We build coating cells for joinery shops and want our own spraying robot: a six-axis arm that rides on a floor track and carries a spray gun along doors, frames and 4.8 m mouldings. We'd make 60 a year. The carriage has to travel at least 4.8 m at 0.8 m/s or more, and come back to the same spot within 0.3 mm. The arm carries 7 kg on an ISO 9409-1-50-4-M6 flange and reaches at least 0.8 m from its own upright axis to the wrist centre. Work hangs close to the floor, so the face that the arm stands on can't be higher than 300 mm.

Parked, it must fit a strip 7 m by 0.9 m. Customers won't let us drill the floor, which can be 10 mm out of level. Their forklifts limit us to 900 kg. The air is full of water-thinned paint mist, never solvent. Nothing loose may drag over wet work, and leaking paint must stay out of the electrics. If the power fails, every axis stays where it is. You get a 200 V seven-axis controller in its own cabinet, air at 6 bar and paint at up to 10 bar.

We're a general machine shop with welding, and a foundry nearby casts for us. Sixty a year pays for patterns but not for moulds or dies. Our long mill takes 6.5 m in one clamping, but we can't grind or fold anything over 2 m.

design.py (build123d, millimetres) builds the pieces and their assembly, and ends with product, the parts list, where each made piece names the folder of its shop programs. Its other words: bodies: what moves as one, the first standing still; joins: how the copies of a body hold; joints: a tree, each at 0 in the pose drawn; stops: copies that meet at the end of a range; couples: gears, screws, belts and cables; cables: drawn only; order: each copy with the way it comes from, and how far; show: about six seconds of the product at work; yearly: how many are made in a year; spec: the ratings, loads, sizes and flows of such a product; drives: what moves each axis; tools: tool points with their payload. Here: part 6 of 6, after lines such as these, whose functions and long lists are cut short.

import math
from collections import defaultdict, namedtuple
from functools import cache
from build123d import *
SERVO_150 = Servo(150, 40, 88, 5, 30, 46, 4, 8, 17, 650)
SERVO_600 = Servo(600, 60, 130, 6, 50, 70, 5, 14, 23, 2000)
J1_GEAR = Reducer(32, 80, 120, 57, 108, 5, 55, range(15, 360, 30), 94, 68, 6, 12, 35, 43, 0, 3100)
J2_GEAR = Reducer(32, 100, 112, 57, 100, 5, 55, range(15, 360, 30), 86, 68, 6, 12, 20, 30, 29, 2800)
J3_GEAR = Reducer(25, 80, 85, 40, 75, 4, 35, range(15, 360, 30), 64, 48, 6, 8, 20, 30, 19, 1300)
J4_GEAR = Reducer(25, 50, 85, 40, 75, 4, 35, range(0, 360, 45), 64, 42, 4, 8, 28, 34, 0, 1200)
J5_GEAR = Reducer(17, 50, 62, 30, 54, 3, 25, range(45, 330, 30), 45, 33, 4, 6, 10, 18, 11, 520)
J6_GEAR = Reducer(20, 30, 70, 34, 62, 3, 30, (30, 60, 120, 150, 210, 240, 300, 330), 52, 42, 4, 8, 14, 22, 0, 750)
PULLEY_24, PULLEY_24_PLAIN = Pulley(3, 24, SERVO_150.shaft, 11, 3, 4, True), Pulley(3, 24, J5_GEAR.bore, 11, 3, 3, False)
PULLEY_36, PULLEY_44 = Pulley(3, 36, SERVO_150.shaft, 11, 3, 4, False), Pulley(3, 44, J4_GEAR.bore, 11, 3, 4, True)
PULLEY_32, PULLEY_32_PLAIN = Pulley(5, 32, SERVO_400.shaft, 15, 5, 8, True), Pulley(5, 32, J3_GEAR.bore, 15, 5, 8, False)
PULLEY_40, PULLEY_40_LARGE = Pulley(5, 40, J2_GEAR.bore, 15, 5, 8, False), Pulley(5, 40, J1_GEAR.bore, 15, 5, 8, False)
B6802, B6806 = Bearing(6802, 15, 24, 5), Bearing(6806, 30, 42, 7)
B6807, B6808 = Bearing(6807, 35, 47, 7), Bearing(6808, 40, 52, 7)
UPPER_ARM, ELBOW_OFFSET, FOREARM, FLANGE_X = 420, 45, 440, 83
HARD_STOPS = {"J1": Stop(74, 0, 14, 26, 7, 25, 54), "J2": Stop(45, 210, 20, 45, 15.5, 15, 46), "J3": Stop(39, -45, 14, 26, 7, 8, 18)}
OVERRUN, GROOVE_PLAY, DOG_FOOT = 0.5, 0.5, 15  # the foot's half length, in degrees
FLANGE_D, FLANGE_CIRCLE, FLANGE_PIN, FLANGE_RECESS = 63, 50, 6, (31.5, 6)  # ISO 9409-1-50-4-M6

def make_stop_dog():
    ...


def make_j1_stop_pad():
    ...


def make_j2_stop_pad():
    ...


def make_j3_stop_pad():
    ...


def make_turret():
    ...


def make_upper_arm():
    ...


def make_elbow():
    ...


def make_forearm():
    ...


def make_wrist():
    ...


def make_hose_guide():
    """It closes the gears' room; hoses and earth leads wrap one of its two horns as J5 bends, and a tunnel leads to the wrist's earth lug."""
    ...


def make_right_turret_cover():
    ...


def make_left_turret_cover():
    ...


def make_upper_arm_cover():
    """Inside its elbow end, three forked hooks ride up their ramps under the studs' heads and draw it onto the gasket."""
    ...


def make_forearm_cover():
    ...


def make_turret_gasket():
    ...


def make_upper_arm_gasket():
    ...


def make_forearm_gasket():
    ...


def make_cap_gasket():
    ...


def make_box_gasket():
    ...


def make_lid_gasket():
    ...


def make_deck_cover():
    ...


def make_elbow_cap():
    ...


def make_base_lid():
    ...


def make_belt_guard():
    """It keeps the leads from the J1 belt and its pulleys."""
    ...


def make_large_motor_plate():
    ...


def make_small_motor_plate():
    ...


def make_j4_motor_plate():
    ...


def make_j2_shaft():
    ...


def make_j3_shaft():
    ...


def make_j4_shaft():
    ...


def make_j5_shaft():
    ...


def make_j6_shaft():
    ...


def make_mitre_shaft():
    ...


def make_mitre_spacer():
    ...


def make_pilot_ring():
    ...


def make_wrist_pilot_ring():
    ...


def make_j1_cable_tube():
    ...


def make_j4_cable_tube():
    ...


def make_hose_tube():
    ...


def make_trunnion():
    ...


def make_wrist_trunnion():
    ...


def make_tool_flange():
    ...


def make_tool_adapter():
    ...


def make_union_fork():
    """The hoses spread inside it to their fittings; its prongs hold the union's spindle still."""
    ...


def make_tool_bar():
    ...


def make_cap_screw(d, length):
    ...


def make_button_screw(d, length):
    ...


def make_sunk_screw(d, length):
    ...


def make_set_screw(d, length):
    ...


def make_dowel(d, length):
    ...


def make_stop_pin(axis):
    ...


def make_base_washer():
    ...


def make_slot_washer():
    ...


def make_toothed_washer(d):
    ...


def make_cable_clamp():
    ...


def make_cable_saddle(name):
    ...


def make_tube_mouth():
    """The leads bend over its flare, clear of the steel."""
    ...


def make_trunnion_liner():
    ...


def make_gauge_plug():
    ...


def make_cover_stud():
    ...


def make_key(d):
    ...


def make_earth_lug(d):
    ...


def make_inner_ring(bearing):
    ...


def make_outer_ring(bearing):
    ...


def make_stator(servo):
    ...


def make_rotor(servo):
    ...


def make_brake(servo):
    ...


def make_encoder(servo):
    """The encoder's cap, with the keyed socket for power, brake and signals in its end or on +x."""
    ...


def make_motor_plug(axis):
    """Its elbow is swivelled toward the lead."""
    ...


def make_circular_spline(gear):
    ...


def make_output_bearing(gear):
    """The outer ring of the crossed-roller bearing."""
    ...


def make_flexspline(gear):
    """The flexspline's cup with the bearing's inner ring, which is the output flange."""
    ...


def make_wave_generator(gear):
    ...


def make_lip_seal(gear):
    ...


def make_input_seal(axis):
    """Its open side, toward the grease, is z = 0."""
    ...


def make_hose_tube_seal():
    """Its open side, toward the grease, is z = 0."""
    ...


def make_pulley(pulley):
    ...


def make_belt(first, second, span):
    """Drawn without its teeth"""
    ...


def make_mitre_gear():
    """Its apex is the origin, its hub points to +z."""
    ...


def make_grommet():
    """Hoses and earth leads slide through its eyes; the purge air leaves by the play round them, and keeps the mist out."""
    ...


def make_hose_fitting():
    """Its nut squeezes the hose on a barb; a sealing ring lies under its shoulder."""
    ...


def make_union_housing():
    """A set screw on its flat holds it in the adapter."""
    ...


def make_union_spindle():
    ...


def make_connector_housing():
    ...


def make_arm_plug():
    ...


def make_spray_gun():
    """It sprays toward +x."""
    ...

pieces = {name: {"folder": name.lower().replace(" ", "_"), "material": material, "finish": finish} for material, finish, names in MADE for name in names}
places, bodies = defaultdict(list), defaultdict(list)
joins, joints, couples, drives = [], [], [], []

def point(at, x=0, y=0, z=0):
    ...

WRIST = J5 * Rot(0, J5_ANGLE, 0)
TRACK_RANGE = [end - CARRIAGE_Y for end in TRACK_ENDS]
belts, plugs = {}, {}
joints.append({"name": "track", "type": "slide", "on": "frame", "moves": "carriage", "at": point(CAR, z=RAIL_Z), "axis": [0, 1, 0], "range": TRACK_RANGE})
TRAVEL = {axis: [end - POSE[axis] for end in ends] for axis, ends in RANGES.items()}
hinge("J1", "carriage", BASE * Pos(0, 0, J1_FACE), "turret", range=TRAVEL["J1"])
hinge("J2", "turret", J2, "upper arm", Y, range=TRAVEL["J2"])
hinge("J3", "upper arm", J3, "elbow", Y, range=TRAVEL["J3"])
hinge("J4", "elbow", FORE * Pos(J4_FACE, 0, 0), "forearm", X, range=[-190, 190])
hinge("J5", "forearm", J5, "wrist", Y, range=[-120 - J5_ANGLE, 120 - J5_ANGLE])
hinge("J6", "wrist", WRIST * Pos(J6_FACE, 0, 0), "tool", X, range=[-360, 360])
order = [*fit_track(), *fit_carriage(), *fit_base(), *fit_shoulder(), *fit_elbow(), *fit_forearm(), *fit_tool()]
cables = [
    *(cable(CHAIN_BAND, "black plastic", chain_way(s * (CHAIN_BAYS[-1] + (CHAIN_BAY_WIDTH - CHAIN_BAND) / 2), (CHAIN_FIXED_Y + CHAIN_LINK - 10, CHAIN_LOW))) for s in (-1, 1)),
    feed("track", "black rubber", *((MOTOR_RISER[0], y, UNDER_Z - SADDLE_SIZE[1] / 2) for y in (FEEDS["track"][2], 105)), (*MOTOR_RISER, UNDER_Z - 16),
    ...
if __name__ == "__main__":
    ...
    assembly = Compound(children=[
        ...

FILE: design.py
        *[at * make_cap_screw(5, 55) for at in places["Cap screw M5x55"]],  # Cap screw M5x55
        *[at * make_lip_seal(J1_GEAR) for at in places["Lip seal 32 wide"]],  # Lip seal 32 wide
        *[at * make_inner_ring(B6807) for at in places["Inner ring 6807"]],  # Inner ring 6807
        *[at * make_outer_ring(B6807) for at in places["Outer ring 6807"]],  # Outer ring 6807
        *[at * make_slot_washer() for at in places["Slot washer"]],  # Slot washer
        *[at * make_cap_screw(5, 16) for at in places["Cap screw M5x16"]],  # Cap screw M5x16
        *[at * make_belt_guard() for at in places["Belt guard"]],  # Belt guard
        *[at * make_cable_saddle("Base") for at in places["Base cable saddle"]],  # Base cable saddle
        *[at * make_cap_screw(4, 25) for at in places["Cap screw M4x25"]],  # Cap screw M4x25
        *[at * make_lid_gasket() for at in places["Lid gasket"]],  # Lid gasket
        *[at * make_base_lid() for at in places["Base lid"]],  # Base lid
        *[at * make_sunk_screw(3, 10) for at in places["Sunk screw M3x10"]],  # Sunk screw M3x10
        *[at * make_box_gasket() for at in places["Box gasket"]],  # Box gasket
        *[at * make_connector_housing() for at in places["Connector housing"]],  # Connector housing
        *[at * make_arm_plug() for at in places["Arm plug"]],  # Arm plug
        *[at * make_cap_screw(4, 16) for at in places["Cap screw M4x16"]],  # Cap screw M4x16
        *[at * make_dowel(8, 24) for at in places["Dowel 8x24"]],  # Dowel 8x24
        *[at * make_base_washer() for at in places["Base washer"]],  # Base washer
        *[at * make_cap_screw(10, 40) for at in places["Cap screw M10x40"]],  # Cap screw M10x40

        *[at * make_j1_stop_pad() for at in places["J1 stop pad"]],  # J1 stop pad
        *[at * make_stop_dog() for at in places["Stop dog"]],  # Stop dog
        *[at * make_j1_cable_tube() for at in places["J1 cable tube"]],  # J1 cable tube
        *[at * make_tube_mouth() for at in places["Tube mouth"]],  # Tube mouth
        *[at * make_stop_pin("J1") for at in places["Stop pin 14"]],  # Stop pin 14
        *[at * make_dowel(6, 24) for at in places["Dowel 6x24"]],  # Dowel 6x24
        *[at * make_turret() for at in places["Turret"]],  # Turret
        *[at * make_cable_saddle("Turret") for at in places["Turret cable saddle"]],  # Turret cable saddle
        *[at * make_stop_pin("J2") for at in places["Stop pin 20"]],  # Stop pin 20
        *[at * make_upper_arm() for at in places["Upper arm"]],  # Upper arm
        *[at * make_circular_spline(J2_GEAR) for at in places["Circular spline 32x100"]],  # Circular spline 32x100
        *[at * make_output_bearing(J2_GEAR) for at in places["Output bearing 32x100"]],  # Output bearing 32x100
        *[at * make_flexspline(J2_GEAR) for at in places["Flexspline 32x100"]],  # Flexspline 32x100
        *[at * make_wave_generator(J2_GEAR) for at in places["Wave generator 32x100"]],  # Wave generator 32x100
        *[at * make_lip_seal(J2_GEAR) for at in places["Lip seal 32"]],  # Lip seal 32
        *[at * make_inner_ring(B6808) for at in places["Inner ring 6808"]],  # Inner ring 6808
        *[at * make_outer_ring(B6808) for at in places["Outer ring 6808"]],  # Outer ring 6808
        *[at * make_j2_stop_pad() for at in places["J2 stop pad"]],  # J2 stop pad
        *[at * make_pilot_ring() for at in places["Pilot ring"]],  # Pilot ring
        *[at * make_j2_shaft() for at in places["J2 shaft"]],  # J2 shaft
        *[at * make_key(20) for at in places["Key 6x6x12"]],  # Key 6x6x12
        *[at * make_cap_screw(5, 70) for at in places["Cap screw M5x70"]],  # Cap screw M5x70
        *[at * make_pulley(PULLEY_40) for at in places["Pulley 5M 40T bore 20"]],  # Pulley 5M 40T bore 20
        *[at * make_stator(SERVO_600) for at in places["Stator 600 W"]],  # Stator 600 W
        *[at * make_rotor(SERVO_600) for at in places["Rotor 600 W"]],  # Rotor 600 W
        *[at * make_brake(SERVO_600) for at in places["Brake 600 W"]],  # Brake 600 W
        *[at * make_encoder(SERVO_600) for at in places["Encoder 600 W"]],  # Encoder 600 W
        *[at * make_large_motor_plate() for at in places["Large motor plate"]],  # Large motor plate
        *[at * make_belt(*belts["J2"]) for at in places["J2 belt"]],  # J2 belt
        *[at * make_motor_plug("J2") for at in places["J2 motor plug"]],  # J2 motor plug
        *[at * make_deck_cover() for at in places["Deck cover"]],  # Deck cover
        *[at * make_cap_screw(3, 8) for at in places["Cap screw M3x8"]],  # Cap screw M3x8
        *[at * make_trunnion() for at in places["Trunnion"]],  # Trunnion
        *[at * make_trunnion_liner() for at in places["Trunnion liner"]],  # Trunnion liner
        *[at * make_gauge_plug() for at in places["Gauge plug"]],  # Gauge plug
        *[at * make_turret_gasket() for at in places["Turret gasket"]],  # Turret gasket
        *[at * make_right_turret_cover() for at in places["Right turret cover"]],  # Right turret cover
        *[at * make_left_turret_cover() for at in places["Left turret cover"]],  # Left turret cover
        *[at * make_elbow() for at in places["Elbow"]],  # Elbow
        *[at * make_circular_spline(J4_GEAR) for at in places["Circular spline 25x50"]],  # Circular spline 25x50
        *[at * make_output_bearing(J4_GEAR) for at in places["Output bearing 25x50"]],  # Output bearing 25x50
        *[at * make_flexspline(J4_GEAR) for at in places["Flexspline 25x50"]],  # Flexspline 25x50
        *[at * make_wave_generator(J4_GEAR) for at in places["Wave generator 25x50"]],  # Wave generator 25x50
        *[at * make_pulley(PULLEY_44) for at in places["Pulley 3M 44T bore 28"]],  # Pulley 3M 44T bore 28
        *[at * make_set_screw(3, 4) for at in places["Set screw M3x4"]],  # Set screw M3x4
        *[at * make_stator(SERVO_150) for at in places["Stator 150 W"]],  # Stator 150 W
        *[at * make_rotor(SERVO_150) for at in places["Rotor 150 W"]],  # Rotor 150 W
        *[at * make_brake(SERVO_150) for at in places["Brake 150 W"]],  # Brake 150 W
        *[at * make_encoder(SERVO_150) for at in places["Encoder 150 W"]],  # Encoder 150 W
        *[at * make_pulley(PULLEY_36) for at in places["Pulley 3M 36T bore 8"]],  # Pulley 3M 36T bore 8
        *[at * make_j4_motor_plate() for at in places["J4 motor plate"]],  # J4 motor plate
        *[at * make_cap_screw(4, 10) for at in places["Cap screw M4x10"]],  # Cap screw M4x10
        *[at * make_belt(*belts["J4"]) for at in places["J4 belt"]],  # J4 belt
        *[at * make_j4_shaft() for at in places["J4 shaft"]],  # J4 shaft
        *[at * make_input_seal("J4") for at in places["J4 input seal"]],  # J4 input seal
        *[at * make_lip_seal(J3_GEAR) for at in places["Lip seal 25"]],  # Lip seal 25
        *[at * make_cap_screw(4, 12) for at in places["Cap screw M4x12"]],  # Cap screw M4x12
        *[at * make_motor_plug("J4") for at in places["J4 motor plug"]],  # J4 motor plug
        *[at * make_circular_spline(J3_GEAR) for at in places["Circular spline 25x80"]],  # Circular spline 25x80
        *[at * make_output_bearing(J3_GEAR) for at in places["Output bearing 25x80"]],  # Output bearing 25x80
        *[at * make_flexspline(J3_GEAR) for at in places["Flexspline 25x80"]],  # Flexspline 25x80
        *[at * make_wave_generator(J3_GEAR) for at in places["Wave generator 25x80"]],  # Wave generator 25x80
        *[at * make_j3_stop_pad() for at in places["J3 stop pad"]],  # J3 stop pad
        *[at * make_cap_gasket() for at in places["Cap gasket"]],  # Cap gasket
        *[at * make_elbow_cap() for at in places["Elbow cap"]],  # Elbow cap
        *[at * make_cap_screw(3, 10) for at in places["Cap screw M3x10"]],  # Cap screw M3x10
        *[at * make_j3_shaft() for at in places["J3 shaft"]],  # J3 shaft
        *[at * make_button_screw(5, 60) for at in places["Button screw M5x60"]],  # Button screw M5x60
        *[at * make_pulley(PULLEY_32_PLAIN) for at in places["Pulley 5M 32T bore 20"]],  # Pulley 5M 32T bore 20
        *[at * make_belt(*belts["J3"]) for at in places["J3 belt"]],  # J3 belt
        *[at * make_cable_saddle("Upper arm") for at in places["Upper arm cable saddle"]],  # Upper arm cable saddle
        *[at * make_upper_arm_gasket() for at in places["Upper arm gasket"]],  # Upper arm gasket
        *[at * make_upper_arm_cover() for at in places["Upper arm cover"]],  # Upper arm cover
        *[at * make_cover_stud() for at in places["Cover stud"]],  # Cover stud
        *[at * make_dowel(4, 16) for at in places["Dowel 4x16"]],  # Dowel 4x16
        *[at * make_forearm() for at in places["Forearm"]],  # Forearm
        *[at * make_cap_screw(4, 18) for at in places["Cap screw M4x18"]],  # Cap screw M4x18
        *[at * make_j4_cable_tube() for at in places["J4 cable tube"]],  # J4 cable tube
        *[at * make_cable_clamp() for at in places["Forearm cable clamp"]],  # Forearm cable clamp
        *[at * make_grommet() for at in places["Grommet"]],  # Grommet
        *[at * make_wrist() for at in places["Wrist"]],  # Wrist
        *[at * make_circular_spline(J6_GEAR) for at in places["Circular spline 20x30"]],  # Circular spline 20x30
        *[at * make_output_bearing(J6_GEAR) for at in places["Output bearing 20x30"]],  # Output bearing 20x30
        *[at * make_flexspline(J6_GEAR) for at in places["Flexspline 20x30"]],  # Flexspline 20x30
        *[at * make_wave_generator(J6_GEAR) for at in places["Wave generator 20x30"]],  # Wave generator 20x30
        *[at * make_hose_tube() for at in places["Hose tube"]],  # Hose tube
        *[at * make_union_fork() for at in places["Union fork"]],  # Union fork
        *[at * make_j6_shaft() for at in places["J6 shaft"]],  # J6 shaft
        *[at * make_hose_tube_seal() for at in places["Hose tube seal"]],  # Hose tube seal
        *[at * make_mitre_gear() for at in places["Mitre gear"]],  # Mitre gear
        *[at * make_cap_screw(3, 30) for at in places["Cap screw M3x30"]],  # Cap screw M3x30
        *[at * make_lip_seal(J6_GEAR) for at in places["Lip seal 20"]],  # Lip seal 20
        *[at * make_toothed_washer(3) for at in places["Toothed washer M3"]],  # Toothed washer M3
        *[at * make_button_screw(3, 6) for at in places["Button screw M3x6"]],  # Button screw M3x6
        *[at * make_earth_lug(3) for at in places["Earth lug M3"]],  # Earth lug M3
        *[at * make_hose_guide() for at in places["Hose guide"]],  # Hose guide
        *[at * make_circular_spline(J5_GEAR) for at in places["Circular spline 17x50"]],  # Circular spline 17x50
        *[at * make_output_bearing(J5_GEAR) for at in places["Output bearing 17x50"]],  # Output bearing 17x50
        *[at * make_flexspline(J5_GEAR) for at in places["Flexspline 17x50"]],  # Flexspline 17x50
        *[at * make_wave_generator(J5_GEAR) for at in places["Wave generator 17x50"]],  # Wave generator 17x50
        *[at * make_cap_screw(3, 25) for at in places["Cap screw M3x25"]],  # Cap screw M3x25
        *[at * make_lip_seal(J5_GEAR) for at in places["Lip seal 17"]],  # Lip seal 17
        *[at * make_inner_ring(B6806) for at in places["Inner ring 6806"]],  # Inner ring 6806
        *[at * make_outer_ring(B6806) for at in places["Outer ring 6806"]],  # Outer ring 6806
        *[at * make_pulley(PULLEY_24_PLAIN) for at in places["Pulley 3M 24T bore 10"]],  # Pulley 3M 24T bore 10
        *[at * make_set_screw(3, 3) for at in places["Set screw M3x3"]],  # Set screw M3x3
        *[at * make_wrist_trunnion() for at in places["Wrist trunnion"]],  # Wrist trunnion
        *[at * make_inner_ring(B6802) for at in places["Inner ring 6802"]],  # Inner ring 6802
        *[at * make_outer_ring(B6802) for at in places["Outer ring 6802"]],  # Outer ring 6802
        *[at * make_mitre_shaft() for at in places["Mitre shaft"]],  # Mitre shaft
        *[at * make_mitre_spacer() for at in places["Mitre spacer"]],  # Mitre spacer
        *[at * make_key(10) for at in places["Key 3x3x8"]],  # Key 3x3x8
        *[at * make_button_screw(3, 8) for at in places["Button screw M3x8"]],  # Button screw M3x8
        *[at * make_pulley(PULLEY_24) for at in places["Pulley 3M 24T bore 8"]],  # Pulley 3M 24T bore 8
        *[at * make_small_motor_plate() for at in places["Small motor plate"]],  # Small motor plate
        *[at * make_belt(*belts["J6"]) for at in places["J6 belt"]],  # J6 belt
        *[at * make_button_screw(3, 10) for at in places["Button screw M3x10"]],  # Button screw M3x10
        *[at * make_motor_plug("J6") for at in places["J6 motor plug"]],  # J6 motor plug
        *[at * make_wrist_pilot_ring() for at in places["Wrist pilot ring"]],  # Wrist pilot ring
        *[at * make_cap_screw(4, 14) for at in places["Cap screw M4x14"]],  # Cap screw M4x14
        *[at * make_j5_shaft() for at in places["J5 shaft"]],  # J5 shaft
        *[at * make_cap_screw(3, 40) for at in places["Cap screw M3x40"]],  # Cap screw M3x40
        *[at * make_belt(*belts["J5"]) for at in places["J5 belt"]],  # J5 belt
        *[at * make_motor_plug("J5") for at in places["J5 motor plug"]],  # J5 motor plug
        *[at * make_forearm_gasket() for at in places["Forearm gasket"]],  # Forearm gasket
        *[at * make_forearm_cover() for at in places["Forearm cover"]],  # Forearm cover
        *[at * make_cap_screw(3, 16) for at in places["Cap screw M3x16"]],  # Cap screw M3x16
        *[at * make_union_housing() for at in places["Union housing"]],  # Union housing
        *[at * make_union_spindle() for at in places["Union spindle"]],  # Union spindle
        *[at * make_tool_flange() for at in places["Tool flange"]],  # Tool flange
        *[at * make_hose_fitting() for at in places["Hose fitting"]],  # Hose fitting
        *[at * make_tool_adapter() for at in places["Tool adapter"]],  # Tool adapter
        *[at * make_tool_bar() for at in places["Tool bar"]],  # Tool bar
        *[at * make_dowel(6, 14) for at in places["Dowel 6x14"]],  # Dowel 6x14
        *[at * make_spray_gun() for at in places["Spray gun"]],  # Spray gun
        *[at * make_cap_screw(5, 60) for at in places["Cap screw M5x60"]],  # Cap screw M5x60
        *[at * make_set_screw(6, 20) for at in places["Set screw M6x20"]],  # Set screw M6x20
    ])

product = {
    "name": "Six-axis arm on a linear track",
    "yearly": 60,
    "pieces": pieces,
    "bodies": bodies,
    "joins": joins,
    "joints": joints,
    "couples": couples,
    "drives": drives,
    "stops": [
        {"joint": "track", "at": TRACK_RANGE[0], "between": ["Striker-1", "Buffer-1"]}, {"joint": "track", "at": TRACK_RANGE[1], "between": ["Striker-2", "Buffer-3"]},
        *({"joint": axis, "at": end + past, "between": [pin, "Stop dog-1" if axis == "J1" else f"{axis} stop pad-{k}"]}
          for axis, pin in zip(HARD_STOPS, ("Stop pin 14-1", "Stop pin 20-1", "Stop pin 14-2")) for k, end, past in zip((1, 2), TRAVEL[axis], (-OVERRUN, OVERRUN))),
    ],
    "tools": [{"on": "Tool flange-1", "at": point(WRIST, FLANGE_X), "payload_kg": 7}],
    # Rails, all from the controller's own cabinet, which is left out with its breaker and fuses:
    #   seven servo channels, 200 V three-phase; peak 13 A track, 8 A J1, 12 A J2, 8 A J3, 4 A each J4 to J6
    #   24 V, 4 A: seven brakes (0.3 to 0.5 A, one relay output each), grease pump, spray valve and paint valve (one output each), limit switch, pump level switch and purge sensor (four inputs)
    #   5 V, 1 A: seven encoders, each on its channel's serial input; the battery board's six outputs, 3.6 V behind a diode each, keep the arm's turn counts, a cell in the cabinet the track's
    #   The stop buttons, the gate of the cell's fence and the purge sensor open two contactors, which cut the servo channels, drop the brakes and shut the paint valve. Only that fence guards the arm and the open rack.
    # Each motor has twelve cores: three phases and earth (0.75 mm2, 0.34 for J4 to J6 in the arm), and a pair each for the brake, the encoder's supply, its backup cell, and its data, which report the protector too.
    #   As screened hybrid cables they run from the feed socket through duct and chain, the track's to its motor, the others to the arm plug; J1's backup pair, which is free so far, serves the purge sensor.
    #   In the arm they go on as loose greased ETFE cores in a braid, rated for 360 degrees of twist a metre each way; their plug shells are fitted after threading. Each backup pair has its own lead to the battery board.
    # Signal cable: feed socket, duct, chain, junction box; from there the leads of pump, switch and spray valve. The paint valve's lead comes straight from the feed socket.
    # Earth: a wire and screw of their own on the troughs, the carriage and the arm's base; the splices bond the troughs, and the links up to the forearm are earthed through their motors.
    #   From the forearm's lug one lead goes to the wrist's, and one through the rotary union's slip ring to the gun's; the gun's and the bar's screws bond the rest of the tool.
    # Spray: air (6 bar) passes the spray valve and the arm plug. Paint (to 10 bar) has its own valve and coupling, outside every electric housing. Both come in 8 x 6 hoses and go on in 4 x 2.5 through the arm and the rotary union.
    #   In the arm the paint hose has no joint, and lies in a 6 x 5 PTFE sleeve that is open at both ends, under the carriage and in the wrist's fork: a leak runs out there.
    #   Purge air (20 l/min) enters through the arm plug, keeps the motors' rooms above 1 mbar, and leaves by the forearm's grommet; it flows for 3 minutes before the contactors close.
    "cables": cables,
    "order": order,
    "show": [
        {"move": {"track": -1500, "J1": 30, "J2": 10, "J3": -10, "J5": -35}, "seconds": 1.8},
        {"move": {"track": 1400, "J2": -15, "J3": 10, "J4": 40, "J6": -90}, "seconds": 3.2},
        {"move": {"track": 700, "J1": -50, "J2": 15, "J3": -25, "J4": -40, "J5": 30, "J6": 90}, "seconds": 1.2},
        {"move": {"track": 0, "J1": 0, "J2": 0, "J3": 0, "J4": 0, "J5": 0, "J6": 0}, "seconds": 1.2},
    ],
    "spec": {"grams": 740000, "volts": 200, "mates": [["Tool flange-1", f"PCD {FLANGE_CIRCLE}"]]},  # the mass is estimated: track 700 kg, arm 36 kg, tool 2 kg
}
